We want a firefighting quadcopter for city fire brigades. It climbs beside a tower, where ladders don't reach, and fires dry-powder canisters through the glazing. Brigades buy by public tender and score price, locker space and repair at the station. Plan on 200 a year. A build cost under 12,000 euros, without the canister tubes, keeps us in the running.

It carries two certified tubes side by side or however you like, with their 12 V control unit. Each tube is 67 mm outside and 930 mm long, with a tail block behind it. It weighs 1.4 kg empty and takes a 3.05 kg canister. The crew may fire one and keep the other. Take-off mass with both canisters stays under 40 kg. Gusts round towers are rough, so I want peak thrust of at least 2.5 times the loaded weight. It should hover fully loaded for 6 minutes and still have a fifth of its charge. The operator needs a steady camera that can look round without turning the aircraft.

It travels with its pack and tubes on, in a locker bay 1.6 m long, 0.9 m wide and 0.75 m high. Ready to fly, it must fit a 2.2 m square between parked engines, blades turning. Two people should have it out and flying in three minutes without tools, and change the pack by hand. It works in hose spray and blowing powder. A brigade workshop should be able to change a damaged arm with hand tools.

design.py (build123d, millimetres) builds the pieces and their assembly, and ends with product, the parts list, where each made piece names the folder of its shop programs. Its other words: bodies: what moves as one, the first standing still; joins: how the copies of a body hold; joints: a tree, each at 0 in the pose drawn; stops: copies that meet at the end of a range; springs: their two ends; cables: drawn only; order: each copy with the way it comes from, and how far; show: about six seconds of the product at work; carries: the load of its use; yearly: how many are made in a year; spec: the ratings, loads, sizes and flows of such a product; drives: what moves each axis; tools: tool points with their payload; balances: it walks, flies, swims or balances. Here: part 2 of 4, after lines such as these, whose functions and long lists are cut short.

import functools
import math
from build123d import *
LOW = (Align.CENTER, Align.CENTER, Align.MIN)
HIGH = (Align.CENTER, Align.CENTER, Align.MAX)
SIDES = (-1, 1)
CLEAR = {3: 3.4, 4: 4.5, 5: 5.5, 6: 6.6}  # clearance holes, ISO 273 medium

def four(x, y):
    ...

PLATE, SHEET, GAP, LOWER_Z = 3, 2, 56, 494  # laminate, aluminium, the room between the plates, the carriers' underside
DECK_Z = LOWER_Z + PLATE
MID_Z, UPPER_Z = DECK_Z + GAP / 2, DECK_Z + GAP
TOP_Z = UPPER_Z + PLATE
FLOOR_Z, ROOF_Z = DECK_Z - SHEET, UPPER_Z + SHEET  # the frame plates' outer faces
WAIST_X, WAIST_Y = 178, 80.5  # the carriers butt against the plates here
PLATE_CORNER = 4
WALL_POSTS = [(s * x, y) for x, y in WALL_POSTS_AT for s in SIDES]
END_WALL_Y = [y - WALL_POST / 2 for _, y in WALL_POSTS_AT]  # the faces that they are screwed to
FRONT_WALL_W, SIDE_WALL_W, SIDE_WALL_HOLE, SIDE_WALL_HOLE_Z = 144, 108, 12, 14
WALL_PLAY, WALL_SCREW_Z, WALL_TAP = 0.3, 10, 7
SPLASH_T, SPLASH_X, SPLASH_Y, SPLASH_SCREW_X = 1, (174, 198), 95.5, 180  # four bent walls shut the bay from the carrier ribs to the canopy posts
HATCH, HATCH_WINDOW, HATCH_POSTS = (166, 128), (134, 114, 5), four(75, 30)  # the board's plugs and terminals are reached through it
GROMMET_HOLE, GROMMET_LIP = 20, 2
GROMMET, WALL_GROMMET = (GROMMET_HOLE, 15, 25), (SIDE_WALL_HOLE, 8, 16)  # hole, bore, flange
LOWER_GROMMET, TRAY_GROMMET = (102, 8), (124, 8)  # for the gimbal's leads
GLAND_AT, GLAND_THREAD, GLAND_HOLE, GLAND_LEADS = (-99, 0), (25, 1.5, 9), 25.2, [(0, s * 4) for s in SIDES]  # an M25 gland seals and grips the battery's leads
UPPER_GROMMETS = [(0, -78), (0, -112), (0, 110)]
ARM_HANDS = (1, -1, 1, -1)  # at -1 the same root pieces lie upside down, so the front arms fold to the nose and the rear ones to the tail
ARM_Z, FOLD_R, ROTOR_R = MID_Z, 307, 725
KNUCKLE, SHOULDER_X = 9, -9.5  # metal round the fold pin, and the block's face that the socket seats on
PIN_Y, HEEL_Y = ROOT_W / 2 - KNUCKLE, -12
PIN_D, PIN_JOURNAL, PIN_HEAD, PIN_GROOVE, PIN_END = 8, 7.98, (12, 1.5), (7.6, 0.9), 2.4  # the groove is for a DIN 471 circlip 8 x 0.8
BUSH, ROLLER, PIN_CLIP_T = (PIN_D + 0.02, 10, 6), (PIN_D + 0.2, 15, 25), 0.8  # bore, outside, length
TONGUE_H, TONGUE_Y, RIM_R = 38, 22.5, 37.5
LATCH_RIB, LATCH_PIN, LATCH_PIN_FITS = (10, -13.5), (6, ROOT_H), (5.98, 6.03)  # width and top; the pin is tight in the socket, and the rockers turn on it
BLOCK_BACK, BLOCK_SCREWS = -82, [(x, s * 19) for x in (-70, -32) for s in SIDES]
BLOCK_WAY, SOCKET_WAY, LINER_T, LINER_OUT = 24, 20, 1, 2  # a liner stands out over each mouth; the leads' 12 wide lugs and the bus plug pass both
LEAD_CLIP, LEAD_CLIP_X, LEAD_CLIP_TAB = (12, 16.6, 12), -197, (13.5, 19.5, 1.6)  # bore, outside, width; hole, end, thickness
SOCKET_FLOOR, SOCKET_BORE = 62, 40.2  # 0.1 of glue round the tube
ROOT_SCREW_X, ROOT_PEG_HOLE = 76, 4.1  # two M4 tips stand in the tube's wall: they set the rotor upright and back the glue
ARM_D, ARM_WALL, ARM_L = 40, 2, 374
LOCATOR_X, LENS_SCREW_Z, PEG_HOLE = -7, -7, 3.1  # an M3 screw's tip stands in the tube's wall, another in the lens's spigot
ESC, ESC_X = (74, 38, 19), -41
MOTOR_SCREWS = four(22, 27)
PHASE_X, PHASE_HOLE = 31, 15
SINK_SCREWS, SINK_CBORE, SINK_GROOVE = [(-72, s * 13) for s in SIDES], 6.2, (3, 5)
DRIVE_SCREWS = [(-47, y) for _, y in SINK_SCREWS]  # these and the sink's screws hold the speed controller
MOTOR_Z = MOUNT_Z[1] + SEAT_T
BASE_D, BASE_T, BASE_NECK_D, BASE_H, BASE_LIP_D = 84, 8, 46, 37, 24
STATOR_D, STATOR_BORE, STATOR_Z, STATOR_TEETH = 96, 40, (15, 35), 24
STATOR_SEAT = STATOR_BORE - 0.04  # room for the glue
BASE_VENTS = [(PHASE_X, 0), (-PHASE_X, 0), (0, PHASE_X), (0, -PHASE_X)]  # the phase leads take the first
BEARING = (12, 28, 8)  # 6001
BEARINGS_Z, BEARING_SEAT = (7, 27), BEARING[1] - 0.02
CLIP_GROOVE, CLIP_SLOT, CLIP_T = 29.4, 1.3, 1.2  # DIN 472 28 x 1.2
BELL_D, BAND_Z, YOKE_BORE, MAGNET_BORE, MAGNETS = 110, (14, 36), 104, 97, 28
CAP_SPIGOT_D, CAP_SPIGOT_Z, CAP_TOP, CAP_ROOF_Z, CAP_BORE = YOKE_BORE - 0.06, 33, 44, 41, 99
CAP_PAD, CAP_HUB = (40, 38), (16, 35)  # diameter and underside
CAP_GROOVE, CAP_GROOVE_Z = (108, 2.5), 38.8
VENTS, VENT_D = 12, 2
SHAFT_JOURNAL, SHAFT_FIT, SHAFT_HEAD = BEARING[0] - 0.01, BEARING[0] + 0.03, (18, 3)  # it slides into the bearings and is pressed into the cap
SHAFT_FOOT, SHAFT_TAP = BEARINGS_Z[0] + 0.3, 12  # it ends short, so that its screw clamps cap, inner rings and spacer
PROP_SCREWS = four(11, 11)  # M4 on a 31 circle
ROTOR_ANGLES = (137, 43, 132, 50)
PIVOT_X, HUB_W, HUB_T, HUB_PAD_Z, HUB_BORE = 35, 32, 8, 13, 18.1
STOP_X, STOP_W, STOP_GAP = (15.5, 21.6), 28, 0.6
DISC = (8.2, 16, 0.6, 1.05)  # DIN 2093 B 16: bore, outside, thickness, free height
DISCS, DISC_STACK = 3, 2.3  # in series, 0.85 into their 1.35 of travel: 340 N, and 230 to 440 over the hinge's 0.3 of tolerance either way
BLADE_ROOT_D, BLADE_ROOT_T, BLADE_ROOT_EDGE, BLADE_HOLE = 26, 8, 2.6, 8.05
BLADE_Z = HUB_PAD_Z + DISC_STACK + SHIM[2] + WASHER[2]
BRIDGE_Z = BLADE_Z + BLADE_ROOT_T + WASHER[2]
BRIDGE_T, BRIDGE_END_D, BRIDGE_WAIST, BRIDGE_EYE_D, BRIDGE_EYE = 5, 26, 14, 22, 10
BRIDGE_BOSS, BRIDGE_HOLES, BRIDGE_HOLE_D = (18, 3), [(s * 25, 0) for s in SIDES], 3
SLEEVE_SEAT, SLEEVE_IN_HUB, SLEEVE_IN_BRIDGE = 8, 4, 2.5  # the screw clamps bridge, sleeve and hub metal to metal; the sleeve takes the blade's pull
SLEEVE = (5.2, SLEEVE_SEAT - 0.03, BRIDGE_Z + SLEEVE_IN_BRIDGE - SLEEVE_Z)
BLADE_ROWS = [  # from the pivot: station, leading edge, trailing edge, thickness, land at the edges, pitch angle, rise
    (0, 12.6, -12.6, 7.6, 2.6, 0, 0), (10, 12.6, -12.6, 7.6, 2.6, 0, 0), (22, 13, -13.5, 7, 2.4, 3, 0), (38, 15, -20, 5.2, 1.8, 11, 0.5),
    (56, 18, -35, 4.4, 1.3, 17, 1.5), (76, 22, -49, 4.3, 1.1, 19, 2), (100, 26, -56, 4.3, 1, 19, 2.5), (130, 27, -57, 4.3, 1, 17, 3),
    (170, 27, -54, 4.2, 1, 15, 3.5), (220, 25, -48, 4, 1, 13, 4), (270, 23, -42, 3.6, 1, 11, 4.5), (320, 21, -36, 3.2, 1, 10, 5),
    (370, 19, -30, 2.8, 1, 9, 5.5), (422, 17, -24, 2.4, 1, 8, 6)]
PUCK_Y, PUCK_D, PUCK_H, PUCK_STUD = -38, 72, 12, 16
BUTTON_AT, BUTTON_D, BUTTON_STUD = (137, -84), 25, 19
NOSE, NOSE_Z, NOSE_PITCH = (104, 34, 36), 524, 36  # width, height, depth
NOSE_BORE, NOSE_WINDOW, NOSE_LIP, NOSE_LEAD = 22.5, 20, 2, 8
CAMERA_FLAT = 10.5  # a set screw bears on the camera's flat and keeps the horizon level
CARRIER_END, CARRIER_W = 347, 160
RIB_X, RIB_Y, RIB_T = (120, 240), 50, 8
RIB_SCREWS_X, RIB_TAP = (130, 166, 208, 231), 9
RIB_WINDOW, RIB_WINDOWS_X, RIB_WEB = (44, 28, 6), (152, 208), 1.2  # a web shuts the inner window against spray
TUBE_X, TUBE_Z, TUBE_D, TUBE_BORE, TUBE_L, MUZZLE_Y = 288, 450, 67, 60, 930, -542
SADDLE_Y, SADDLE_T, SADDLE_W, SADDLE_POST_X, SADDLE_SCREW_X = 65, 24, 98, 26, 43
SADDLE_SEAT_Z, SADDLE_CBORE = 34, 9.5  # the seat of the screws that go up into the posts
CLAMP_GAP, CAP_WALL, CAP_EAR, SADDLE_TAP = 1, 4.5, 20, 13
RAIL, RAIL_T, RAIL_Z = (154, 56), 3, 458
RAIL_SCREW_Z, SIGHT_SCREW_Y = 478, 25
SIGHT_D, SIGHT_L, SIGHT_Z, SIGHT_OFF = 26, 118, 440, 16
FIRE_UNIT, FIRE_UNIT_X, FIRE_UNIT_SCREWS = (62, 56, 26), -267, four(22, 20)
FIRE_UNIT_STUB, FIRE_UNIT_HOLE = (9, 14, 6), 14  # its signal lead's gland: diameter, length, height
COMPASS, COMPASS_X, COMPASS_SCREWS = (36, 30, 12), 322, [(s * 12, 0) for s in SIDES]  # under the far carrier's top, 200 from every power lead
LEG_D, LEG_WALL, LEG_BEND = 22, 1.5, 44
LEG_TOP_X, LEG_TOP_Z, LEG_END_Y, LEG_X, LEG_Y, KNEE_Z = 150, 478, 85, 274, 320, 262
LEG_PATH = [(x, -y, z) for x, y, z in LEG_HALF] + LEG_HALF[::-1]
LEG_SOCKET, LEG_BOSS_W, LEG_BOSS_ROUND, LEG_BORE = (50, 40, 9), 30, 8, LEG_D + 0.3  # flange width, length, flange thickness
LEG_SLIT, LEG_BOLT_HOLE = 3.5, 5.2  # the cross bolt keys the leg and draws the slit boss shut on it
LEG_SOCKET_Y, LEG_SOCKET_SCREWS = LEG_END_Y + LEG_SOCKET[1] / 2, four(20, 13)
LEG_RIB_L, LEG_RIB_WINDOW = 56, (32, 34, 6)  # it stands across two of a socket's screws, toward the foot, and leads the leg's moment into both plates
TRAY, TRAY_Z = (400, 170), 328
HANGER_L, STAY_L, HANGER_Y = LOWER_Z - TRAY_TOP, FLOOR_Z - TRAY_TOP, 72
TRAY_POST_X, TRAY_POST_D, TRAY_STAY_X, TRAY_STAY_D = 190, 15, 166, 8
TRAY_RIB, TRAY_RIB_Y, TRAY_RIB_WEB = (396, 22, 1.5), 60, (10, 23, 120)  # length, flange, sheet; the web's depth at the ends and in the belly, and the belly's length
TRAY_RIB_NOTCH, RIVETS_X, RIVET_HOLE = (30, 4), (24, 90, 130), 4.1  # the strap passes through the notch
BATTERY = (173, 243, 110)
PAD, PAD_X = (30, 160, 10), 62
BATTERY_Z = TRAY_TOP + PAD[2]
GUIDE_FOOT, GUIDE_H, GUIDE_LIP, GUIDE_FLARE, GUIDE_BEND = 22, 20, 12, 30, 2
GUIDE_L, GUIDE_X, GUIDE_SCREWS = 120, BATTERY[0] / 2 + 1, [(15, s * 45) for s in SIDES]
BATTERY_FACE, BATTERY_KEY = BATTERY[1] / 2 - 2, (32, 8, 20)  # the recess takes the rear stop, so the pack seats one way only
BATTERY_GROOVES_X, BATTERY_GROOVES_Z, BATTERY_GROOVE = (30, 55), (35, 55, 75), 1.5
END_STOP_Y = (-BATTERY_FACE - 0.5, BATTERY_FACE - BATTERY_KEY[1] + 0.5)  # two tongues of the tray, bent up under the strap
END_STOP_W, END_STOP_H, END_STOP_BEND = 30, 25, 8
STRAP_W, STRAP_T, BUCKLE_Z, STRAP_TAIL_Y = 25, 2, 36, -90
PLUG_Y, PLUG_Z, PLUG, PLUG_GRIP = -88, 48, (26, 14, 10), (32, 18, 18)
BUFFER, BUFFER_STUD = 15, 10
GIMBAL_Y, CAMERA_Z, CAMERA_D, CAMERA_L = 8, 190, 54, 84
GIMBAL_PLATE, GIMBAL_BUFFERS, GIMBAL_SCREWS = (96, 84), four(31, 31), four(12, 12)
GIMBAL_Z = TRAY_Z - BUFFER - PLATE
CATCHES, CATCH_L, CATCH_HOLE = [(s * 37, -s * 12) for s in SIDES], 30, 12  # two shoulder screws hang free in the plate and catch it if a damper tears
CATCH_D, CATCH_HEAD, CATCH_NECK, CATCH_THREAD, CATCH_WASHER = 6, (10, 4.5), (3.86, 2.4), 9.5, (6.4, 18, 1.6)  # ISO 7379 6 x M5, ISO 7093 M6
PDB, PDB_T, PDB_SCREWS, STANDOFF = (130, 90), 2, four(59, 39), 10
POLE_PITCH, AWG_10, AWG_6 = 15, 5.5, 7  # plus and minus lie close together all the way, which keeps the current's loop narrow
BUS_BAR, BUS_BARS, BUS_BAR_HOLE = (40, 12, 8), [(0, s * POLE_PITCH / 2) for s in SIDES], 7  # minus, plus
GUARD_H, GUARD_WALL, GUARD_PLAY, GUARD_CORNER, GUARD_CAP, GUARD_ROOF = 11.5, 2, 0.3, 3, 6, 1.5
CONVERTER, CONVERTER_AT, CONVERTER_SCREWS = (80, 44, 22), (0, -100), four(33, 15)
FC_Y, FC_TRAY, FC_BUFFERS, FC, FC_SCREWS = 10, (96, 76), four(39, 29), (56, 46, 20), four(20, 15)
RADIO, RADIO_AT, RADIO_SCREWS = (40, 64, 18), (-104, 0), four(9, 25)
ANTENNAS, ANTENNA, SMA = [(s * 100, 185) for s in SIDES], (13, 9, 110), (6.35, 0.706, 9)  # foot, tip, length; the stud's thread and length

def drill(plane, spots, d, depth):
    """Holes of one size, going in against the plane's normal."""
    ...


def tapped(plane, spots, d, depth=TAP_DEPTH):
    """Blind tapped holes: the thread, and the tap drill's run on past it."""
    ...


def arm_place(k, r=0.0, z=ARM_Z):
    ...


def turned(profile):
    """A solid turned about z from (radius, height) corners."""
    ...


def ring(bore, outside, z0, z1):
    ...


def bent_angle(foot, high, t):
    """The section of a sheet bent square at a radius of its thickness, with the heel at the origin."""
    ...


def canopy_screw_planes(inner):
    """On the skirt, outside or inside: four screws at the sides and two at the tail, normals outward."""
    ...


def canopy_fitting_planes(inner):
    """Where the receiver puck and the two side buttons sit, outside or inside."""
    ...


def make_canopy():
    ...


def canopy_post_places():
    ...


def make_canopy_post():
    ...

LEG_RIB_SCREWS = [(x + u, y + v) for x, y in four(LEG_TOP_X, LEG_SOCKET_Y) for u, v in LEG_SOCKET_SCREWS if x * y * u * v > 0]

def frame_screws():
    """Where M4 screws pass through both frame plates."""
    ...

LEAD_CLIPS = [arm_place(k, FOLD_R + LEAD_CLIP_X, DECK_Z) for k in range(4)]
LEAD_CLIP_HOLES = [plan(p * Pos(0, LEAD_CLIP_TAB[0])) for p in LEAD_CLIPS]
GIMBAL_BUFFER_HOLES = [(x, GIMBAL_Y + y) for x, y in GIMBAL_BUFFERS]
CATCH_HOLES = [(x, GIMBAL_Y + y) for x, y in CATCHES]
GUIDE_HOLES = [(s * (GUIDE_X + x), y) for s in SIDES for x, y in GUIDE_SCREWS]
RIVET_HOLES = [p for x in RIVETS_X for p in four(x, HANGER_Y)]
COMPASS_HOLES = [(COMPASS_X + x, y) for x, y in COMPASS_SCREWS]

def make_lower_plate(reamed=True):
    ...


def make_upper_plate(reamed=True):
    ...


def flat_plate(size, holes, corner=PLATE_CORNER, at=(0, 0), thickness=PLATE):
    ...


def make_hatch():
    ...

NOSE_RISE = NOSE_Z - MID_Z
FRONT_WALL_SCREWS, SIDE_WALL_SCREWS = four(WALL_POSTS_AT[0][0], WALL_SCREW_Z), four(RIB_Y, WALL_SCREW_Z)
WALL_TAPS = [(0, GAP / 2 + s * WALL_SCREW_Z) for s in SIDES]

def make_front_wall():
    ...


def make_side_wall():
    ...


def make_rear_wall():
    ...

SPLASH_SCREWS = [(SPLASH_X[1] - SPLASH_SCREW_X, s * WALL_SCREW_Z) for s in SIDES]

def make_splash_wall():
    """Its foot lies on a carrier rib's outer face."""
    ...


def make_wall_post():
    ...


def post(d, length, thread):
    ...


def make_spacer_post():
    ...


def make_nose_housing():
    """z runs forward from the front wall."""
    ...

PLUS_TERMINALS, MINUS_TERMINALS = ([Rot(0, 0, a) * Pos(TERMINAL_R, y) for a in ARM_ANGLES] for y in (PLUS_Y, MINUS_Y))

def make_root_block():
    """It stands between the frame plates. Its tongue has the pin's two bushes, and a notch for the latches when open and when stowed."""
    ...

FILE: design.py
# ================================================================ Motor and propeller
def make_motor_base():
    bore, seat, top = BEARING_SEAT / 2, STATOR_SEAT / 2, BEARINGS_Z[1] + BEARING[2]
    groove = ring(BEARING[1] - 1, CLIP_GROOVE, BEARINGS_Z[0] - CLIP_SLOT, BEARINGS_Z[0])
    body = turned([(bore + 0.5, 0), (BASE_D / 2, 0), (BASE_D / 2, BASE_T), (BASE_NECK_D / 2, BASE_T), (BASE_NECK_D / 2, STATOR_Z[0]), (seat, STATOR_Z[0]),
                   (seat, BASE_H - 0.6), (seat - 0.6, BASE_H), (BASE_LIP_D / 2, BASE_H), (BASE_LIP_D / 2, top), (bore, top), (bore, 0.5)])
    holes = drill(Plane.XY.offset(BASE_T), MOTOR_SCREWS, 4, BASE_T) + drill(Plane.XY.offset(BASE_T), BASE_VENTS, PHASE_HOLE, BASE_T)
    with BuildPart() as base:
        add(body)
        add([groove, *holes], mode=Mode.SUBTRACT)
    return base.part


SPACER = (BASE_LIP_D + 0.5, BEARING[1] - 0.2, BEARINGS_Z[1] - BEARINGS_Z[0] - BEARING[2])
SHAFT_SPACER = (BEARING[0] + 0.1, 16, SPACER[2])


def make_bearing_spacer():
    return ring(*SPACER[:2], 0, SPACER[2])


def make_shaft_spacer():
    return ring(*SHAFT_SPACER[:2], 0, SHAFT_SPACER[2])


def make_motor_shaft():
    r, tight, (d, h) = SHAFT_JOURNAL / 2, SHAFT_FIT / 2, SHAFT_HEAD
    body = turned([(0, SHAFT_FOOT), (r - 0.5, SHAFT_FOOT), (r, SHAFT_FOOT + 0.5), (r, CAP_HUB[1]), (tight, CAP_HUB[1] + 0.5), (tight, CAP_TOP),
                   (d / 2, CAP_TOP), (d / 2, CAP_TOP + h - 0.5), (d / 2 - 0.5, CAP_TOP + h), (0, CAP_TOP + h)])
    hole = tapped(-Plane.XY.offset(SHAFT_FOOT), [(0, 0)], 5, SHAFT_TAP)
    with BuildPart() as shaft:
        add(body)
        add(hole, mode=Mode.SUBTRACT)
    return shaft.part


def make_bell_cap():
    r, spigot, bore = BELL_D / 2, CAP_SPIGOT_D / 2, BEARING[0] / 2
    body = turned([(bore, CAP_HUB[1]), (CAP_HUB[0] / 2, CAP_HUB[1]), (CAP_HUB[0] / 2, CAP_PAD[1]), (CAP_PAD[0] / 2, CAP_PAD[1]), (CAP_PAD[0] / 2, CAP_ROOF_Z),
                   (CAP_BORE / 2, CAP_ROOF_Z), (CAP_BORE / 2, CAP_SPIGOT_Z), (spigot - 0.4, CAP_SPIGOT_Z), (spigot, CAP_SPIGOT_Z + 0.4), (spigot, BAND_Z[1]), (r, BAND_Z[1]),
                   (r, CAP_TOP - 1.5), (r - 1.5, CAP_TOP), (bore + 0.5, CAP_TOP), (bore, CAP_TOP - 0.5)])
    groove = ring(CAP_GROOVE[0], BELL_D + 2, CAP_GROOVE_Z - CAP_GROOVE[1] / 2, CAP_GROOVE_Z + CAP_GROOVE[1] / 2)
    vents = [Rot(0, 0, k * 360 / VENTS) * h for k in range(VENTS) for h in drill(Plane.YZ.offset(r), [(0, CAP_GROOVE_Z)], VENT_D, 7)]
    holes = drill(Plane.XY.offset(CAP_TOP), PROP_SCREWS, 4, CAP_TOP - CAP_PAD[1])
    with BuildPart() as cap:
        add(body)
        add([groove, *vents, *holes], mode=Mode.SUBTRACT)
    return cap.part


PIVOTS = [(s * PIVOT_X, 0) for s in SIDES]


def make_blade_hub():
    holes = drill(Plane.XY.offset(HUB_T), PROP_SCREWS, CLEAR[4], HUB_T) + drill(Plane.XY.offset(HUB_T), [(0, 0)], HUB_BORE, HUB_T)
    holes += drill(Plane.XY.offset(HUB_PAD_Z), PIVOTS, 5, HUB_PAD_Z) + drill(Plane.XY.offset(HUB_PAD_Z), PIVOTS, SLEEVE_SEAT, SLEEVE_IN_HUB)
    with BuildPart() as hub:
        with BuildSketch():
            SlotCenterToCenter(2 * PIVOT_X - 4, HUB_W)
        extrude(amount=HUB_PAD_Z)
        with Locations((0, 0, HUB_T)):
            Box(2 * STOP_X[0], HUB_W, HUB_PAD_Z, align=LOW, mode=Mode.SUBTRACT)
        with BuildSketch():  # the folded blades' necks stop on these ribs
            with Locations(*[(s * sum(STOP_X) / 2, 0) for s in SIDES]):
                RectangleRounded(STOP_X[1] - STOP_X[0], STOP_W, 1)
        extrude(amount=BRIDGE_Z - STOP_GAP)
        add(holes, mode=Mode.SUBTRACT)
    return hub.part


def make_blade_bridge():
    top = Plane.XY.offset(BRIDGE_T)
    holes = drill(top, PIVOTS, CLEAR[5], BRIDGE_T) + drill(top, BRIDGE_HOLES, BRIDGE_HOLE_D, BRIDGE_T) + drill(-Plane.XY, PIVOTS, SLEEVE_SEAT, SLEEVE_IN_BRIDGE)
    with BuildPart() as bridge:
        with BuildSketch() as flat:
            Rectangle(2 * PIVOT_X, BRIDGE_WAIST)
            Circle(BRIDGE_EYE_D / 2)
            with Locations(*PIVOTS):
                Circle(BRIDGE_END_D / 2)
            fillet([v for v in flat.vertices() if abs(abs(v.Y) - BRIDGE_WAIST / 2) < 0.01], 5.5)
        extrude(amount=BRIDGE_T)
        Cylinder(BRIDGE_BOSS[0] / 2, BRIDGE_T + BRIDGE_BOSS[1], align=LOW)
        Cylinder(BRIDGE_EYE / 2, BRIDGE_T + BRIDGE_BOSS[1], align=LOW, mode=Mode.SUBTRACT)
        add(holes, mode=Mode.SUBTRACT)
    return bridge.part


def make_pivot_sleeve():
    return ring(*SLEEVE[:2], 0, SLEEVE[2])


def blade_section(row, hand):
    """An aerofoil with a small land at each edge; toward the root it fills out to the neck."""
    x, lead, trail, thick, land, pitch, rise = row
    neck = max(0.0, 1 - max(x - 10, 0) / 50)
    over, under = [], []
    for t in (0, 0.03, 0.1, 0.2, 0.35, 0.5, 0.65, 0.8, 0.9, 0.97, 1):
        y = lead + (trail - lead) * t
        full = (1 - neck) * 2.6 * math.sqrt(t) * (1 - t) + neck * math.sqrt(1 - (2 * t - 1) ** 4)
        chord, share = rise + y * math.tan(math.radians(pitch)), 0.88 - 0.38 * neck
        over.append(Vector(x, hand * y, chord + land / 2 + (thick - land) * full * share))
        under.append(Vector(x, hand * y, chord - land / 2 - (thick - land) * full * (1 - share)))
    steps = list(range(len(over)))
    return Wire([Edge.make_spline(over, parameters=steps), Edge.make_line(over[-1], under[-1]), Edge.make_spline(under[::-1], parameters=steps), Edge.make_line(under[0], over[0])])


@functools.cache
def blade(hand):
    """A catalogue carbon blade; the hole is the bore of its bonded steel bush."""
    aerofoil = Solid.make_loft([blade_section(row, hand) for row in BLADE_ROWS])
    with BuildPart() as piece:
        Cylinder(BLADE_ROOT_D / 2, BLADE_ROOT_T)
        chamfer(piece.edges().filter_by(GeomType.CIRCLE), BLADE_ROOT_EDGE)
        add(aerofoil)
        Cylinder(BLADE_HOLE / 2, 2 * BLADE_ROOT_T, mode=Mode.SUBTRACT)
    return piece.part


def make_blade_ccw():
    return blade(1)


def make_blade_cw():
    return blade(-1)


# ================================================================ Carriers, landing gear, battery tray
CARRIER_POSTS = [(TUBE_X + x, y) for x, y in four(SADDLE_POST_X, SADDLE_Y)]
CARRIER_RIB_SCREWS = [(x, s * RIB_Y) for x in RIB_SCREWS_X[2:] for s in SIDES]
CARRIER_SIZE, CARRIER_AT = (CARRIER_END - WAIST_X - 0.5, CARRIER_W), ((CARRIER_END + WAIST_X + 0.5) / 2, 0)


def make_carrier_top():
    return flat_plate(CARRIER_SIZE, [(CLEAR[4], CARRIER_RIB_SCREWS), (CLEAR[5], CARRIER_POSTS), (CLEAR[3], COMPASS_HOLES)], at=CARRIER_AT)


def make_unit_carrier_top():
    unit = [(x - FIRE_UNIT_X, y) for x, y in FIRE_UNIT_SCREWS]
    return flat_plate(CARRIER_SIZE, [(CLEAR[4], CARRIER_RIB_SCREWS), (CLEAR[5], CARRIER_POSTS), (CLEAR[3], unit), (FIRE_UNIT_HOLE, [(-FIRE_UNIT_X, 0)])], at=CARRIER_AT)


def make_carrier_bottom():
    return flat_plate(CARRIER_SIZE, [(CLEAR[4], CARRIER_RIB_SCREWS), (CLEAR[5], CARRIER_POSTS + [(TRAY_POST_X, s * HANGER_Y) for s in SIDES])], at=CARRIER_AT)


SPLASH_TAPS = [(SPLASH_SCREW_X, z) for _, z in WALL_TAPS]


def make_carrier_rib():
    spots = [(x, 0) for x in RIB_SCREWS_X]
    holes = tapped(Plane.XY.offset(GAP), spots, 4, RIB_TAP) + tapped(-Plane.XY, spots, 4, RIB_TAP)
    holes += tapped(Plane(origin=(RIB_X[0], 0, 0), x_dir=(0, -1, 0), z_dir=(-1, 0, 0)), WALL_TAPS, 3, WALL_TAP) + drill(Plane.XZ.offset(RIB_T / 2), SPLASH_TAPS, 3, RIB_T)
    with BuildPart() as rib:
        with Locations((sum(RIB_X) / 2, 0, 0)):
            Box(RIB_X[1] - RIB_X[0], RIB_T, GAP, align=LOW)
        for x, web in zip(RIB_WINDOWS_X, (RIB_WEB, 0)):
            with BuildSketch(Plane.XZ.offset(-RIB_T / 2)):
                with Locations((x, GAP / 2)):
                    RectangleRounded(*RIB_WINDOW)
            extrude(amount=RIB_T - web, mode=Mode.SUBTRACT)
        add(holes, mode=Mode.SUBTRACT)
    return rib.part


SADDLE_H = LOWER_Z - TUBE_Z
CLAMP_SCREWS = [(s * SADDLE_SCREW_X, 0) for s in SIDES]
SADDLE_POSTS = [(s * SADDLE_POST_X, 0) for s in SIDES]


def make_tube_saddle():
    """The origin is on the payload tube's axis. The seat fits the 67 mm tube."""
    holes = tapped(-Plane.XY, CLAMP_SCREWS, 5, SADDLE_TAP) + drill(Plane.XY.offset(SADDLE_H), SADDLE_POSTS, CLEAR[5], SADDLE_H) + drill(Plane.XY.offset(SADDLE_SEAT_Z), SADDLE_POSTS, SADDLE_CBORE, SADDLE_SEAT_Z)
    holes += tapped(Plane.YZ.offset(SADDLE_W / 2), [(0, RAIL_SCREW_Z - TUBE_Z)], 4)
    with BuildPart() as saddle:
        with BuildSketch(Plane.XZ):
            Rectangle(SADDLE_W, SADDLE_H, align=(Align.CENTER, Align.MIN))
            Circle(TUBE_D / 2, mode=Mode.SUBTRACT)
        extrude(amount=SADDLE_T / 2, both=True)
        add(holes, mode=Mode.SUBTRACT)
    return saddle.part


def make_tube_cap():
    ear = -CLAMP_GAP - CAP_EAR
    holes = drill(Plane.XY, CLAMP_SCREWS, CLEAR[5], -ear) + drill(Plane.XY.offset(ear), CLAMP_SCREWS, SADDLE_CBORE, 12)
    with BuildPart() as cap:
        with BuildSketch(Plane.XZ) as section:
            Circle(TUBE_D / 2 + CAP_WALL)
            Rectangle(SADDLE_W, -2 * ear)
            fillet(section.vertices().filter_by(lambda v: abs(v.Y - ear) < 0.01 and abs(v.X) < SADDLE_SCREW_X), 5.5)
            Circle(TUBE_D / 2, mode=Mode.SUBTRACT)
            split(bisect_by=Plane.XZ.offset(CLAMP_GAP))
        extrude(amount=SADDLE_T / 2, both=True)
        add(holes, mode=Mode.SUBTRACT)
    return cap.part


def make_sight_rail():
    holes = [(s * SADDLE_Y, RAIL_SCREW_Z - RAIL_Z) for s in SIDES] + [(s * SIGHT_SCREW_Y, SIGHT_Z - RAIL_Z) for s in SIDES]
    with BuildPart() as rail:
        with BuildSketch() as flat:
            x, z = RAIL[0] / 2, RAIL[1] / 2
            Polygon((x, z), (-x, z), (-x, z - 16), (-SIGHT_SCREW_Y - 14, -z), (SIGHT_SCREW_Y + 14, -z), (x, z - 16), align=None)
            fillet(flat.vertices(), 4)
            with Locations((0, 10)):
                SlotOverall(70, 18, mode=Mode.SUBTRACT)
            with Locations(*holes):
                Circle(CLEAR[4] / 2, mode=Mode.SUBTRACT)
        extrude(amount=RAIL_T)
    return rail.part


def make_leg_hoop():
    holes = drill(Plane.YZ.offset(LEG_TOP_X + LEG_D), [(s * LEG_SOCKET_Y, LEG_TOP_Z) for s in SIDES], LEG_BOLT_HOLE, 2 * LEG_D)
    with BuildPart() as leg:
        with BuildLine() as path:
            FilletPolyline(*LEG_PATH, radius=LEG_BEND)
        with BuildSketch(Plane(origin=LEG_PATH[0], z_dir=(0, -1, 0))):
            Circle(LEG_D / 2)
            Circle(LEG_D / 2 - LEG_WALL, mode=Mode.SUBTRACT)
        sweep(path=path.wire())
        add(holes, mode=Mode.SUBTRACT)
    return leg.part


def make_leg_socket():
    """The origin is on the leg's axis, at the cross bolt."""
    width, length, flange = LEG_SOCKET
    top = FLOOR_Z - LEG_TOP_Z
    holes = drill(Plane.XY.offset(top), LEG_SOCKET_SCREWS, CLEAR[4], flange) + drill(Plane.YZ.offset(LEG_BOSS_W / 2), [(0, 0)], LEG_BOLT_HOLE, LEG_BOSS_W)
    with BuildPart() as socket:
        with BuildSketch(Plane.XZ) as section:
            with Locations((0, top)):
                Rectangle(width, flange, align=(Align.CENTER, Align.MAX))
                Rectangle(LEG_BOSS_W, top + LEG_BOSS_W / 2, align=(Align.CENTER, Align.MAX))
            fillet(section.vertices().group_by(Axis.Y)[0], LEG_BOSS_ROUND)
            Circle(LEG_BORE / 2, mode=Mode.SUBTRACT)
            Rectangle(LEG_SLIT, LEG_BOSS_W, align=(Align.CENTER, Align.MAX), mode=Mode.SUBTRACT)
        extrude(amount=length / 2, both=True)
        add(holes, mode=Mode.SUBTRACT)
    return socket.part


LEG_RIB_TAPS = [(s * math.hypot(*LEG_SOCKET_SCREWS[0]), 0) for s in SIDES]


def make_leg_rib():
    holes = tapped(Plane.XY.offset(GAP), LEG_RIB_TAPS, 4) + tapped(-Plane.XY, LEG_RIB_TAPS, 4)
    with BuildPart() as rib:
        with BuildSketch(Plane.XZ):
            with Locations((0, GAP / 2)):
                Rectangle(LEG_RIB_L, GAP)
                RectangleRounded(*LEG_RIB_WINDOW, mode=Mode.SUBTRACT)
        extrude(amount=RIB_T / 2, both=True)
        add(holes, mode=Mode.SUBTRACT)
    return rib.part


def tray_deck():
    return flat_plate(TRAY, [(CLEAR[5], four(TRAY_POST_X, HANGER_Y)), (CLEAR[4], four(TRAY_STAY_X, HANGER_Y) + GIMBAL_BUFFER_HOLES + GUIDE_HOLES),
                             (5.1, CATCH_HOLES), (RIVET_HOLE, RIVET_HOLES), (GROMMET_HOLE, [TRAY_GROMMET])], 8, thickness=SHEET)


def make_battery_tray():
    deck, (front, rear) = tray_deck(), END_STOP_Y
    with BuildPart() as tray:
        with BuildSketch(Plane.YZ):
            for wall, mode in ((SHEET, Mode.ADD), (0, Mode.SUBTRACT)):
                with Locations(((front + rear) / 2, SHEET - wall)):
                    RectangleRounded(rear - front + 2 * wall, 3 * END_STOP_H, END_STOP_BEND + wall, align=(Align.CENTER, Align.MIN), mode=mode)
        extrude(amount=END_STOP_W / 2, both=True)
        split(bisect_by=Plane.XY.offset(SHEET + END_STOP_H), keep=Keep.BOTTOM)
        add(deck)
    return tray.part


TRAY_RIB_HOLES = [(d, [(s * x, HANGER_Y - TRAY_RIB_Y) for x in along for s in SIDES]) for d, along in ((CLEAR[5], [TRAY_POST_X]), (CLEAR[4], [TRAY_STAY_X]), (RIVET_HOLE, RIVETS_X))]


def tray_rib_outline(top=0):
    """The web from the side, with y running down from the tray, and the strap's notch."""
    half, (end, deep, belly), (notch, sunk) = TRAY_RIB[0] / 2, TRAY_RIB_WEB, TRAY_RIB_NOTCH
    with BuildSketch() as outline:
        Polygon((half, top), (half, end), (belly / 2, deep), (-belly / 2, deep), (-half, end), (-half, top), align=None)
        fillet(outline.vertices().filter_by(lambda v: v.Y > top + 1), PLATE_CORNER)
        with Locations((0, sunk)):
            RectangleRounded(notch, 2 * deep + sunk, 1, align=(Align.CENTER, Align.MAX), mode=Mode.SUBTRACT)
    return outline.sketch


def make_tray_rib():
    """The web lies flat, and the flange stands up along z."""
    length, flange, t = TRAY_RIB
    section, outline = Plane.YZ * bent_angle(TRAY_RIB_WEB[1], flange, t), tray_rib_outline()
    holes = [h for d, spots in TRAY_RIB_HOLES for h in drill(Plane.XZ, spots, d, t)]
    with BuildPart() as rib:
        extrude(section, length / 2, both=True)
        extrude(outline, flange, mode=Mode.INTERSECT)
        add(holes, mode=Mode.SUBTRACT)
    return rib.part


def make_tray_post():
    return post(TRAY_POST_D, HANGER_L, 5)


def make_tray_stay():
    return post(TRAY_STAY_D, STAY_L, 4)


def make_battery_guide():
    """The flared lip leads the pack down onto its seat."""
    t, holes = SHEET, drill(Plane.XY.offset(SHEET), GUIDE_SCREWS, CLEAR[4], SHEET)
    lip = lambda x, y: tuple(Vector(0, GUIDE_H) + Vector(x, y).rotate(Axis.Z, -GUIDE_FLARE))[:2]
    outer, inner = [(0, 0), (0, GUIDE_H)], [(t, GUIDE_H - t * math.tan(math.radians(GUIDE_FLARE / 2))), (t, t)]
    with BuildPart() as guide:
        with BuildSketch(Plane.XZ) as section:
            Polygon((GUIDE_FOOT, 0), *outer, lip(0, GUIDE_LIP), lip(t, GUIDE_LIP), *inner, (GUIDE_FOOT, t), align=None)
            for corners, radius in ((outer, GUIDE_BEND + t), (inner, GUIDE_BEND)):
                fillet([section.vertices().sort_by_distance(p)[0] for p in corners], radius)
        extrude(amount=GUIDE_L / 2, both=True)
        add(holes, mode=Mode.SUBTRACT)
    return guide.part

def make_battery_pad():
    return flat_plate(PAD[:2], [], thickness=PAD[2])


def make_gimbal_plate():
    return flat_plate(GIMBAL_PLATE, [(CLEAR[4], GIMBAL_BUFFERS), (CLEAR[3], GIMBAL_SCREWS), (CATCH_HOLE, CATCHES)], 10)


# ================================================================ Bought units
def unit_box(size, screws, d=3, corner=4):
    """A cased unit standing on z = 0, with tapped holes in its underside."""
    holes = drill(-Plane.XY, screws, d, 7)
    with BuildPart() as unit:
        with BuildSketch():
            RectangleRounded(size[0], size[1], corner)
        extrude(amount=size[2])
        chamfer(unit.edges().group_by(Axis.Z)[-1], 1.5)
        add(holes, mode=Mode.SUBTRACT)
    return unit.part


def make_arm_tube():
    side = Plane.XZ.offset(ARM_D / 2)
    hole = drill(side, [(ROTOR_R + LOCATOR_X - FOLD_R - SOCKET_FLOOR, 0)], PEG_HOLE, 5) + drill(side, [(ROOT_SCREW_X - SOCKET_FLOOR, 0)], ROOT_PEG_HOLE, ARM_D)
    with BuildPart() as tube:
        with BuildSketch(Plane.YZ):
            Circle(ARM_D / 2)
            Circle(ARM_D / 2 - ARM_WALL, mode=Mode.SUBTRACT)
        extrude(amount=ARM_L)
        add(hole, mode=Mode.SUBTRACT)
    return tube.part


def make_stator():
    # Teeth, pole shoes and coils
    z0, z1 = STATOR_Z
    with BuildPart() as stator:
        with BuildSketch(Plane.XY.offset(z0)):
            Circle(31)
            with PolarLocations(39, STATOR_TEETH):
                Rectangle(17, 3.6)
            with PolarLocations(47.5, STATOR_TEETH):
                Rectangle(3, 10)
            Circle(STATOR_D / 2, mode=Mode.INTERSECT)
            Circle(STATOR_BORE / 2, mode=Mode.SUBTRACT)
        extrude(amount=z1 - z0)
        with Locations((0, 0, (z0 + z1) / 2)):
            with PolarLocations(38.5, STATOR_TEETH):
                Box(13, 7.8, z1 - z0 + 6)  # the coils
    return stator.part


def make_magnet_ring():
    # The magnets inside the band
    yoke = ring(YOKE_BORE, BELL_D, *BAND_Z)
    with BuildPart() as rotor:
        add(yoke)
        with BuildSketch(Plane.XY.offset(STATOR_Z[0])):
            with PolarLocations((MAGNET_BORE + YOKE_BORE + 2) / 4, MAGNETS):
                Rectangle((YOKE_BORE + 2 - MAGNET_BORE) / 2, 9)
        extrude(amount=CAP_SPIGOT_Z - 0.5 - STATOR_Z[0])
    return rotor.part


def make_bearing_inner():
    return ring(BEARING[0], 17.1, 0, BEARING[2])


def make_bearing_outer():
    r, w = BEARING[1] / 2, BEARING[2]
    return turned([(8.6, 0.3), (11.5, 0.3), (11.5, 0), (r, 0), (r, w), (11.5, w), (11.5, w - 0.3), (8.6, w - 0.3)])


def make_circlip():
    with BuildPart() as clip:
        with BuildSketch():
            Circle(CLIP_GROOVE / 2)
            with Locations((0, -0.6)):
                Circle(CLIP_GROOVE / 2 - 2.3, mode=Mode.SUBTRACT)
            with Locations(*[(s * 4.7, -11.7) for s in SIDES]):
                Circle(2)
                Circle(1, mode=Mode.SUBTRACT)
            Rectangle(5.4, CLIP_GROOVE, align=(Align.CENTER, Align.MAX), mode=Mode.SUBTRACT)
        extrude(amount=CLIP_T)
    return clip.part


ESC_SCREWS = [(x - ESC_X, y) for x, y in SINK_SCREWS + DRIVE_SCREWS]


def make_speed_controller():
    """Stands on its heat-spreading face; it hangs upside down under the motor seat."""
    return unit_box(ESC, ESC_SCREWS)


def make_flight_controller():
    return unit_box(FC, FC_SCREWS)


def make_radio():
    return unit_box(RADIO, RADIO_SCREWS)


def make_converter():
    return unit_box(CONVERTER, CONVERTER_SCREWS)


def make_compass():
    return unit_box(COMPASS, COMPASS_SCREWS)


def make_payload_unit():
    (length, width, height), (stub, reach, rise) = FIRE_UNIT, FIRE_UNIT_STUB
    foot = unit_box((length, width, height - 9), FIRE_UNIT_SCREWS, corner=8)
    with BuildPart() as unit:
        add(foot)
        with BuildSketch(Plane.XY.offset(height - 9)):
            RectangleRounded(length - 10, width - 5, 5)
        extrude(amount=9)
        chamfer(unit.edges().group_by(Axis.Z)[-1], 2)
        with Locations(Plane.XZ.offset(width / 2) * Pos(0, rise)):
            Cone(stub / 2, stub / 2 - 1, reach, align=LOW)
    return unit.part


def make_receiver_puck():
    r = PUCK_D / 2
    with BuildPart() as puck:
        with BuildSketch(Plane.XZ):
            with BuildLine():
                Polyline((15, PUCK_H), (15, PUCK_H - 3), (0, PUCK_H - 3), (0, -12), (PUCK_STUD / 2, -12), (PUCK_STUD / 2, 0), (r, 0), (r, 4))
                Spline((r, 4), (r - 6, PUCK_H - 2.4), (15, PUCK_H), tangents=((0, 1), (-1, 0)))
            make_face()
        revolve(axis=Axis.Z)
        with Locations((0, r - 1, 3)):
            Box(14, 10, PUCK_H - 4, align=LOW)  # the compass's heading nib
    return puck.part


def make_puck_button():
    return turned([(0, 0), (14.9, 0), (14.9, 4), (13, 5.5), (10, 5.5), (10, 4.5), (0, 4.5)])


def make_side_button():
    return turned([(0, -22), (7, -22), (7, -12), (BUTTON_STUD / 2, -12), (BUTTON_STUD / 2, 0), (BUTTON_D / 2, 0), (BUTTON_D / 2, 1.5), (10, 3), (8.5, 3), (8.5, 2.5), (8, 2.5), (8, 4), (0, 4)])


def make_nose_lamp():
    back = NOSE[2] - NOSE_LIP
    return turned([(0, 0), (11.2, 0), (11.2, back), (9.9, back), (9.9, NOSE[2]), (6, NOSE[2] + 1.5), (0, NOSE[2] + 2)])


def make_nose_camera():
    back = NOSE[2] - NOSE_LIP
    body = turned([(0, 0), (11.2, 0), (11.2, back), (9, back), (9, NOSE[2] + 8), (6.5, NOSE[2] + 8), (6, NOSE[2] + 6.5), (0, NOSE[2] + 7.5)])
    with BuildPart() as camera:
        add(body)
        split(bisect_by=Plane.XZ.offset(CAMERA_FLAT), keep=Keep.BOTTOM)
    return camera.part


def make_antenna():
    (foot, tip, length), (stud, _, high) = ANTENNA, SMA
    return turned([(0, -length), (tip / 2 - 1.5, -length), (tip / 2, 1.5 - length), (foot / 2, -20), (foot / 2, 0), (stud / 2, 0), (stud / 2, high), (0, high)])


def ring_lug(hole, width, thick, reach, barrel, length):
    with BuildPart() as lug:
        with BuildSketch():
            with Locations((-width / 2, 0)):
                RectangleRounded(reach - length + width, width, width / 3, align=(Align.MIN, Align.CENTER))
            Circle(hole / 2, mode=Mode.SUBTRACT)
        extrude(amount=thick)
        with Locations(Plane.YZ.offset(reach) * Pos(0, barrel / 2)):
            Cylinder(barrel / 2, length, align=HIGH)
    return lug.part


def make_payload_tube():
    return ring(TUBE_BORE, TUBE_D, 0, TUBE_L)


def make_tube_tail():
    """The supplier's tail block with its hand bolt; z = 0 is the tube's rear end."""
    body = turned([(TUBE_D / 2, -22), (38, -22), (38, -12), (42, -12), (42, 0), (39, 2), (39, 24), (45, 27), (45, 58), (39, 66), (0, 66), (0, 0), (TUBE_D / 2, 0)])
    with BuildPart() as tail:
        add(body)
        with Locations((0, 0, 46)):
            with PolarLocations(45, 6, 30):
                Box(12, 12, 20)
        with Locations((0, 0, -6)):
            with PolarLocations(43, 2):
                Box(14, 16, 12)
        with Locations((0, 0, 66)):
            Cylinder(5, 6, align=LOW)
        with Locations((0, 0, 72)):
            Cylinder(14, 8, align=LOW)
    return tail.part


def make_sight():
    """x runs out from the rail; the window looks to -y."""
    r, half = SIGHT_D / 2, SIGHT_L / 2
    barrel = turned([(0, -half), (r - 2, -half), (r - 2, 22 - half), (r, 22 - half), (r, half - 26), (r - 3, half - 22), (r - 3, half - 12), (r, half - 10), (r, half), (6, half), (6, half - 4), (0, half - 4)])
    holes = drill(-Plane.YZ, [(s * SIGHT_SCREW_Y, 0) for s in SIDES], 4, 8)
    with BuildPart() as sight:
        add(Pos(SIGHT_OFF, 0, 0) * Rot(90, 0, 0) * barrel)
        Box(SIGHT_OFF, 2 * SIGHT_SCREW_Y + 14, 16, align=(Align.MIN, Align.CENTER, Align.CENTER))
        with Locations(*[(SIGHT_OFF + r + 2, y, 0) for y in (-18, 22)]):
            Cylinder(7, 12, rotation=(0, 90, 0))  # windage and height turrets
        add(holes, mode=Mode.SUBTRACT)
    return sight.part


PLUG_FACE = Plane(origin=(-BATTERY[0] / 2, PLUG_Y, PLUG_Z), x_dir=(0, 0, 1), z_dir=(-1, 0, 0))


def make_battery():
    width, length, height = BATTERY
    with BuildPart() as battery:
        Box(width, 2 * BATTERY_FACE, height, align=LOW)
        fillet(battery.edges(), 5)
        with Locations(*[(s * x, -BATTERY_FACE, height / 2) for x in BATTERY_GROOVES_X for s in SIDES]):
            Box(BATTERY_GROOVE, BATTERY_GROOVE, height - 16, mode=Mode.SUBTRACT)
        with Locations(*[(0, -BATTERY_FACE, z) for z in BATTERY_GROOVES_Z]):
            Box(width - 16, BATTERY_GROOVE, BATTERY_GROOVE, mode=Mode.SUBTRACT)
        with Locations(*[(x, y, z) for x, y in four(width / 2 - 24, length / 2 - 3) for z in (15, height - 15)]):
            Box(34, 6, 16)  # corner bumpers
        with Locations((0, BATTERY_FACE, 0)):
            Box(*BATTERY_KEY, align=(Align.CENTER, Align.MAX, Align.MIN), mode=Mode.SUBTRACT)
        with Locations(PLUG_FACE):
            Box(PLUG[0] + 0.2, PLUG[1] + 0.2, PLUG[2], align=HIGH, mode=Mode.SUBTRACT)  # the keyed socket
    return battery.part


def make_battery_plug():
    with BuildPart() as plug:
        Box(*PLUG, align=HIGH)
        with BuildSketch():
            RectangleRounded(*PLUG_GRIP[:2], 4)
        extrude(amount=PLUG_GRIP[2])
    return plug.part


def strap_loop(grow):
    """Round the pack and the heels of the tray's two stops, in y and z."""
    y, top, under, knee = BATTERY_FACE + grow, BATTERY[2] + grow, TRAY_Z - BATTERY_Z - grow, BATTERY_KEY[2]
    front = END_STOP_Y[0] - SHEET - grow
    with BuildSketch(Plane.YZ) as loop:
        Polygon((y, top), (-y, top), (-y, BUCKLE_Z), (front, knee), (front, under), (END_STOP_Y[1] + SHEET + grow, under), (y, knee), align=None)
        fillet(loop.vertices().group_by(Axis.Y)[-1], 5 + grow)
        fillet(loop.vertices().group_by(Axis.Y)[0], END_STOP_BEND + SHEET + grow)
    return loop.sketch


def make_battery_strap():
    # The tail is cinched back through a buckle behind the pack and lies 280 on itself
    inside, outside, doubled = (strap_loop(k * STRAP_T) for k in range(3))
    with BuildPart() as strap:
        extrude(doubled, STRAP_W / 2, both=True)
        with Locations((0, STRAP_TAIL_Y, BUCKLE_Z)):
            Box(STRAP_W, BATTERY[1], BATTERY[2], align=(Align.CENTER, Align.MIN, Align.MIN), mode=Mode.INTERSECT)
        extrude(outside, STRAP_W / 2, both=True)
        with Locations((0, BATTERY_FACE, BUCKLE_Z)):
            Box(STRAP_W + 6, 3 * STRAP_T, 14, align=(Align.CENTER, Align.MIN, Align.CENTER))
        extrude(inside, STRAP_W, both=True, mode=Mode.SUBTRACT)
    return strap.part


# The gimbal's four parts have their origin where its three axes cross.
GIMBAL_H, PAN_H, ROLL_Y, TILT_X = GIMBAL_Z - CAMERA_Z, 20, 56, -CAMERA_D / 2 - 18


def make_gimbal_base():
    top = GIMBAL_H
    body = turned([(0, top - PAN_H - 8), (5.95, top - PAN_H - 8), (5.95, top - PAN_H), (22, top - PAN_H), (24, top - 6), (24, top), (0, top)])
    holes = drill(Plane.XY.offset(top), GIMBAL_SCREWS, 3, 7)
    with BuildPart() as base:
        add(body)
        add(holes, mode=Mode.SUBTRACT)
    return base.part


def make_gimbal_pan_yoke():
    top = GIMBAL_H - PAN_H - 0.3
    with BuildPart() as yoke:
        with BuildSketch(Plane.YZ) as side:
            Polygon((0, top), (0, top - 10), (ROLL_Y + 16, top - 10), (ROLL_Y + 16, 0), (ROLL_Y + 26, 0), (ROLL_Y + 26, top), align=None)
            fillet(side.vertices().filter_by(lambda v: v.X > 1 and v.Y > 1), 20)
        extrude(amount=11, both=True)
        with Locations((0, 0, top)):
            Cylinder(22, 14, align=HIGH)
            Cylinder(6, 8, align=HIGH, mode=Mode.SUBTRACT)
        with Locations(Plane.XZ.offset(-ROLL_Y - 8.3)):
            Cylinder(19, 20, align=HIGH)  # the roll motor
            Cylinder(6, 8, align=HIGH, mode=Mode.SUBTRACT)
    return yoke.part


def make_gimbal_roll_yoke():
    with BuildPart() as yoke:
        with BuildSketch() as top:
            Polygon((0, ROLL_Y), (0, ROLL_Y + 8), (TILT_X, ROLL_Y + 8), (TILT_X, 0), (TILT_X + 8, 0), (TILT_X + 8, ROLL_Y), align=None)
            fillet(top.vertices().filter_by(lambda v: v.X < -1 and v.Y > 1), 6)
        extrude(amount=10, both=True)
        with Locations(Plane.XZ.offset(-ROLL_Y)):
            Cylinder(19, 8, align=HIGH)
            Cylinder(5.95, 16, align=HIGH)
        with Locations(Plane.YZ.offset(-CAMERA_D / 2 - 0.3)):
            Cylinder(17, 18, align=HIGH)  # the tilt motor
            Cylinder(6, 8, align=HIGH, mode=Mode.SUBTRACT)
    return yoke.part


def make_gimbal_camera():
    r, half = CAMERA_D / 2, CAMERA_L / 2
    barrel = turned([(0, -half), (r - 5, -half), (r - 2, 3 - half), (r - 2, half - 18), (r, half - 16), (r, half - 5), (r - 4, half - 5), (r - 4, half), (r - 8, half), (r - 8, half - 2), (0, half - 1)])
    with BuildPart() as camera:
        add(Rot(90, 0, 0) * barrel)
        with Locations(Plane.YZ.offset(-r)):
            Cylinder(15, 12, align=LOW)
            Cylinder(5.95, 8, align=HIGH)
        with Locations((r - 3, -14, 12)):
            Cylinder(8, 46, rotation=(90, 0, 0))  # the rangefinder
    return camera.part


# ================================================================ Standard parts
@functools.cache
def cap_screw(d, length):
    head, key = {3: (5.5, 2.5), 4: (7, 3), 5: (8.5, 4)}[d]
    return keyed(turned([(0, -length), (0.38 * d, -length), (d / 2, 0.12 * d - length), (d / 2, 0), (head / 2, 0), (head / 2, 0.9 * d), (head / 2 - 0.1 * d, d), (0, d)]), key, d, 0.55 * d)


@functools.cache
def button_screw(d, length):
    key, high = {3: 2, 4: 2.5, 5: 3, 6: 4}[d], 0.55 * d
    return keyed(turned([(0, -length), (0.38 * d, -length), (d / 2, 0.12 * d - length), (d / 2, 0), (0.95 * d, 0), (0.95 * d, 0.08 * d), (0.75 * d, 0.36 * d), (0.39 * d, high), (0, high)]), key, high, 0.33 * d)


def keyed(blank, key, top, depth):
    with BuildPart() as screw:
        add(blank)
        with BuildSketch(Plane.XY.offset(top)):
            RegularPolygon(key / 2, 6, major_radius=False)
        extrude(amount=-depth, mode=Mode.SUBTRACT)
    return screw.part


@functools.cache
def hexagon(d, flats, high, collar=0.0):
    """A nut or standoff; a lock nut has a collar."""
    with BuildPart() as nut:
        with BuildSketch():
            RegularPolygon(flats / 2, 6, major_radius=False)
        extrude(amount=high)
        Cylinder(flats / 2 - 0.25, high + collar, align=LOW)
        Cylinder(d / 2, high + collar, align=LOW, mode=Mode.SUBTRACT)
    return nut.part


def make_thumb_screw():
    return turned([(0, -10), (2, -10), (2, 0), (4, 0), (4, 6), (8, 6), (8, 9.5), (0, 9.5)])


def make_buffer():
    return turned([(0, -BUFFER_STUD), (2, -BUFFER_STUD), (2, 0), (BUFFER / 2, 0), (BUFFER / 2, BUFFER), (2, BUFFER), (2, BUFFER + BUFFER_STUD), (0, BUFFER + BUFFER_STUD)])


def grommet(hole, bore, across, panel):
    with BuildPart() as piece:
        with Locations((0, 0, -GROMMET_LIP), (0, 0, panel)):
            Cylinder(across / 2, GROMMET_LIP, align=LOW)
        fillet(piece.edges(), 0.4 * GROMMET_LIP)
        Cylinder(hole / 2, panel, align=LOW)
        Cylinder(bore / 2, 6 * panel, mode=Mode.SUBTRACT)
    return piece.part


def make_gland():
    """Body, seal and dome nut as tightened. It stands on z = 0 with its thread toward -z."""
    d, _, thread = GLAND_THREAD
    body = turned([(8.9, -thread), (d / 2, -thread), (d / 2, 0), (15, 0), (15, 7.2), (12.9, 7.2), (12.9, 8.2), (14.4, 8.2), (14.4, 30), (9.2, 30), (9.2, 28), (0, 28), (0, 7.2), (8.9, 7.2)])
    holes = drill(Plane.XY.offset(30), GLAND_LEADS, AWG_6, 30)
    with BuildPart() as gland:
        add(body)
        fillet(gland.edges().group_by(Axis.Z)[-1].sort_by(SortBy.LENGTH)[-1], 5)
        for z, high in ((1, 6.2), (8.2, 11)):
            with BuildSketch(Plane.XY.offset(z)):
                RegularPolygon(15, 6, major_radius=False, rotation=30)
                Circle(12, mode=Mode.SUBTRACT)
            extrude(amount=high)
        add(holes, mode=Mode.SUBTRACT)
    return gland.part


def make_tray_rivet():
    """As set, with the head on z = 0."""
    back = -SHEET - TRAY_RIB[2]
    return turned([(0, 0.5), (1.2, 0.5), (1.2, 1.7), (2.7, 1.4), (4.2, 0.6), (4.2, 0), (2, 0), (2, back), (2.5, back), (2.9, back - 1.6), (2.2, back - 4), (1.8, back - 4), (1.4, back - 5.6), (0, back - 5.6)])


def make_guard_screw():
    return turned([(0, -13), (0.3, -13), (1.45, -10.7), (1.45, 0), (2.75, 0), (2.75, 1.4), (1.8, 2.4), (0, 2.4)])


def make_lead_clip():
    (bore, outside, width), (hole, end, thick) = LEAD_CLIP, LEAD_CLIP_TAB
    with BuildPart() as clip:
        with BuildSketch(Plane.YZ):
            Rectangle(end, thick, align=Align.MIN)
            with Locations((0, outside / 2)):
                Circle(outside / 2 - 0.1)
                Circle(bore / 2, mode=Mode.SUBTRACT)
        extrude(amount=width / 2, both=True)
        add(drill(Plane.XY.offset(thick), [(0, hole)], 5.3, thick), mode=Mode.SUBTRACT)
    return clip.part


def make_catch_screw():
    """ISO 7379, 6 with M5. The shoulder's end lies on z = 0 and the thread points down."""
    r, length, (head, high), (neck, run) = CATCH_D / 2, CATCH_L, CATCH_HEAD, CATCH_NECK
    return keyed(turned([(0, -CATCH_THREAD), (2, -CATCH_THREAD), (2.5, 0.5 - CATCH_THREAD), (2.5, -run), (neck / 2, -run), (neck / 2, 0), (r - 0.18, 0), (r, 0.18), (r, length),
                         (head / 2, length), (head / 2, length + high - 0.4), (head / 2 - 0.4, length + high), (0, length + high)]), 3, length + high, 2.4)


def make_camera_screw():
    return keyed(turned([(0, -6), (1.15, -6), (1.5, -5.65), (1.5, 0), (0, 0)]), 1.5, 0, 2)


def make_latch_pin():
    d, length = LATCH_PIN
    return turned([(0, 0), (0.4 * d, 0), (d / 2, 0.1 * d), (d / 2, length - 0.1 * d), (0.4 * d, length), (0, length)])


def make_pin_circlip():
    r = PIN_GROOVE[0] / 2
    with BuildPart() as clip:
        with BuildSketch():
            with Locations((0, 0.3)):
                Circle(r + 1.2)
            with Locations((0, -r - 0.8)):
                RectangleRounded(6.6, 4, 1)
            with Locations(*[(s * 2.1, -r - 1.6) for s in SIDES]):
                Circle(0.6, mode=Mode.SUBTRACT)
            Circle(r, mode=Mode.SUBTRACT)
            Rectangle(1.8, 2 * r, align=(Align.CENTER, Align.MAX), mode=Mode.SUBTRACT)
        extrude(amount=PIN_CLIP_T)
    return clip.part


def make_disc_spring():
    """At its free height, with the outer edge on top."""
    bore, outside, thick, free = DISC
    return turned([(bore / 2, 0), (outside / 2, free - thick), (outside / 2, free), (bore / 2, thick)])


def liner(way, start, end):
    return ring(way - 2 * LINER_T, way - 0.04, start - LINER_OUT, end + LINER_OUT)


# ================================================================ Places
DOWN, TO_X, TO_Y, FROM_Y = Rot(180, 0, 0), Rot(0, 90, 0), Rot(-90, 0, 0), Rot(90, 0, 0)  # where a piece's z is turned to
FOLDS = [arm_place(k, FOLD_R) for k in range(4)]
HINGES = [f * Rot(90 - 90 * hand, 0, 0) for f, hand in zip(FOLDS, ARM_HANDS)]
FOLD_PINS = [f * Pos(0, hand * PIN_Y, 0) for f, hand in zip(FOLDS, ARM_HANDS)]
MOUNTS = [arm_place(k, ROTOR_R) for k in range(4)]
MOTORS = [m * Pos(0, 0, MOTOR_Z) for m in MOUNTS]
ROTORS = [Pos(m.position) * Rot(0, 0, a) for m, a in zip(MOTORS, ROTOR_ANGLES)]
HUBS = [r * Pos(0, 0, CAP_TOP) for r in ROTORS]
PIVOT_PLACES = [h * Rot(0, 0, a) * Pos(PIVOT_X, 0, 0) for h in HUBS for a in (0, 180)]
BLADES = [p * Pos(0, 0, BLADE_Z + BLADE_ROOT_T / 2) for p in PIVOT_PLACES]
FLANKS = [Rot(0, 0, 180), Rot(0, 0, 0)]  # the -x side, then the +x side
SADDLES = [f * Pos(TUBE_X, s * SADDLE_Y, TUBE_Z) for f in FLANKS for s in SIDES]
RAILS = [f * Pos(TUBE_X + SADDLE_W / 2, 0, 0) for f in FLANKS]
LEG_SOCKETS = [Pos(x, y, LEG_TOP_Z) for x, y in four(LEG_TOP_X, LEG_SOCKET_Y)]
LEG_RIBS = [Pos(x, y, DECK_Z) * Rot(0, 0, math.copysign(Vector(1, 0).get_angle(Vector(LEG_SOCKET_SCREWS[-1])), x * y)) for x, y in four(LEG_TOP_X, LEG_SOCKET_Y)]
FRONT_WALL, REAR_WALL = (Pos(0, y, MID_Z) * FROM_Y for y in END_WALL_Y)
SIDE_WALLS = [f * Pos(RIB_X[0], 0, MID_Z) * Rot(0, 0, -90) * FROM_Y for f in FLANKS]
SPLASH_WALLS = [f * Plane(origin=(SPLASH_X[1], s * (RIB_Y + RIB_T / 2), MID_Z), x_dir=(-1, 0, 0), z_dir=(0, s, 0)).location for f in FLANKS for s in SIDES]
NOSE_PLACE = FRONT_WALL * Pos(0, NOSE_RISE, PLATE)
GIMBAL = Pos(0, GIMBAL_Y, CAMERA_Z)
HATCH_TOP = ROOF_Z + PLATE
FC_TRAY_Z = HATCH_TOP + BUFFER
PDB_Z = DECK_Z + STANDOFF
BOARD_TOP = PDB_Z + PDB_T
PLUS_LUGS, MINUS_LUGS = ([Pos(0, 0, BOARD_TOP + BUS_BAR[2]) * p for p in terminals] for terminals in (PLUS_TERMINALS, MINUS_TERMINALS))
GUARD_TOP = BOARD_TOP + GUARD_H
DISC_PLACES = [Pos(0, 0, HUB_PAD_Z + k * DISC_STACK / DISCS) * (Location() if k % 2 else Pos(0, 0, DISC[3]) * DOWN) for k in range(DISCS)]  # the lowest stands on its outer edge
LUGS = [Pos(x, y, BOARD_TOP + BUS_BAR[2]) * Rot(0, 0, 180) for x, y in BUS_BARS]
BATTERY_PLUG = Pos(0, 0, BATTERY_Z) * PLUG_FACE.location
CARRIED_POSTS = [(s * x, y) for s in SIDES for x, y in CARRIER_POSTS]
CARRIED_RIBS = [(s * x, y) for s in SIDES for x, y in CARRIER_RIB_SCREWS]


def heads_up(spots, z):
    return [Pos(x, y, z) for x, y in spots]


def heads_down(spots, z):
    return [Pos(x, y, z) * DOWN for x, y in spots]


if __name__ == "__main__":
    once = functools.cache(lambda make, *sizes: make(*sizes))
    assembly = Compound(children=[
        Pos(0, 0, FLOOR_Z) * make_lower_plate(),  # Lower plate-1
        Pos(0, 0, UPPER_Z) * make_upper_plate(),  # Upper plate-1
        Pos(0, 0, ROOF_Z) * make_hatch(),  # Hatch-1
        *[p * button_screw(5, 12) for p in heads_up(HATCH_POSTS, HATCH_TOP)],  # Hatch screw
        FRONT_WALL * make_front_wall(),  # Front wall-1
        *[p * once(make_side_wall) for p in SIDE_WALLS],  # Side wall
        *[p * Pos(0, SIDE_WALL_HOLE_Z) * once(grommet, *WALL_GROMMET, PLATE) for p in SIDE_WALLS],  # Wall grommet
        REAR_WALL * make_rear_wall(),  # Rear wall-1
        *[p * once(make_splash_wall) for p in SPLASH_WALLS],  # Splash wall
        *[w * p * button_screw(3, 8) for w in SPLASH_WALLS for p in heads_up(SPLASH_SCREWS, SPLASH_T)],  # Splash screw
        *[w * p * button_screw(3, 8) for w, spots in [(FRONT_WALL, FRONT_WALL_SCREWS), *[(w, SIDE_WALL_SCREWS) for w in (*SIDE_WALLS, REAR_WALL)]] for p in heads_up(spots, PLATE)],  # Wall screw
        *[p * once(make_wall_post) for p in heads_up(WALL_POSTS, DECK_Z)],  # Wall post
        *[p * once(make_canopy_post) for p in canopy_post_places()],  # Canopy post
        *[p * once(make_spacer_post) for p in heads_up(CARRIED_POSTS + HATCH_POSTS, DECK_Z)],  # Spacer post
        *[f * Pos(0, s * RIB_Y, DECK_Z) * once(make_carrier_rib) for f in FLANKS for s in SIDES],  # Carrier rib
        *[p * once(make_root_block) for p in HINGES],  # Root block
        *[p * TO_X * once(liner, BLOCK_WAY, BLOCK_BACK, SHOULDER_X) for p in FOLDS],  # Block liner
        *[p * Pos(0, 0, z) * once(ring, *BUSH[:2], 0, BUSH[2]) for p in FOLD_PINS for z in (0.1 - TONGUE_H / 2, TONGUE_H / 2 - 0.1 - BUSH[2])],  # Fold bush
        *[p * button_screw(4, 10) for p in heads_down(frame_screws(), FLOOR_Z) + heads_down(CARRIED_RIBS, LOWER_Z)],  # Lower screw
        *[p * button_screw(4, 10) for p in heads_up(frame_screws() + LEG_RIB_SCREWS, ROOF_Z) + heads_up(CARRIED_RIBS, TOP_Z)],  # Upper screw
        *[p * button_screw(5, 10) for p in heads_down(WALL_POSTS + HATCH_POSTS, FLOOR_Z) + heads_up(CARRIED_POSTS, TOP_Z) + heads_up(WALL_POSTS, ROOF_Z)],  # Post screw
        *[p * once(grommet, *GROMMET, SHEET) for p in heads_up([LOWER_GROMMET], FLOOR_Z) + heads_up(UPPER_GROMMETS, UPPER_Z) + heads_up([TRAY_GROMMET], TRAY_Z)],  # Grommet
        Pos(*GLAND_AT, FLOOR_Z) * DOWN * make_gland(),  # Gland-1
        Pos(*GLAND_AT, DECK_Z) * Rot(0, 0, 30) * hexagon(GLAND_THREAD[0], 32, 6),  # Gland nut-1
        *[p * once(make_lead_clip) for p in LEAD_CLIPS],  # Lead clip
        *[p * button_screw(5, 12) for p in heads_up(LEAD_CLIP_HOLES, DECK_Z + LEAD_CLIP_TAB[2])],  # Clip screw
        *[p * hexagon(5, 8, 4.7, 1.5) for p in heads_down(LEAD_CLIP_HOLES, FLOOR_Z)],  # Clip nut
        Location() * make_canopy(),  # Canopy-1
        *[p.location * button_screw(3, 10) for p in canopy_screw_planes(False)],  # Canopy screw
        canopy_fitting_planes(False)[0].location * make_receiver_puck(),  # Receiver puck-1
        canopy_fitting_planes(False)[0].offset(PUCK_H - 3).location * make_puck_button(),  # Arming button-1
        canopy_fitting_planes(True)[0].location * DOWN * hexagon(PUCK_STUD, 21, 4),  # Puck nut-1
        *[p.location * once(make_side_button) for p in canopy_fitting_planes(False)[1:]],  # Side button
        *[p.location * DOWN * hexagon(BUTTON_STUD, 22, 3) for p in canopy_fitting_planes(True)[1:]],  # Button nut
        NOSE_PLACE * make_nose_housing(),  # Nose housing-1
        *[NOSE_PLACE * Pos(s * NOSE_PITCH, 0) * once(make_nose_lamp) for s in SIDES],  # Nose lamp
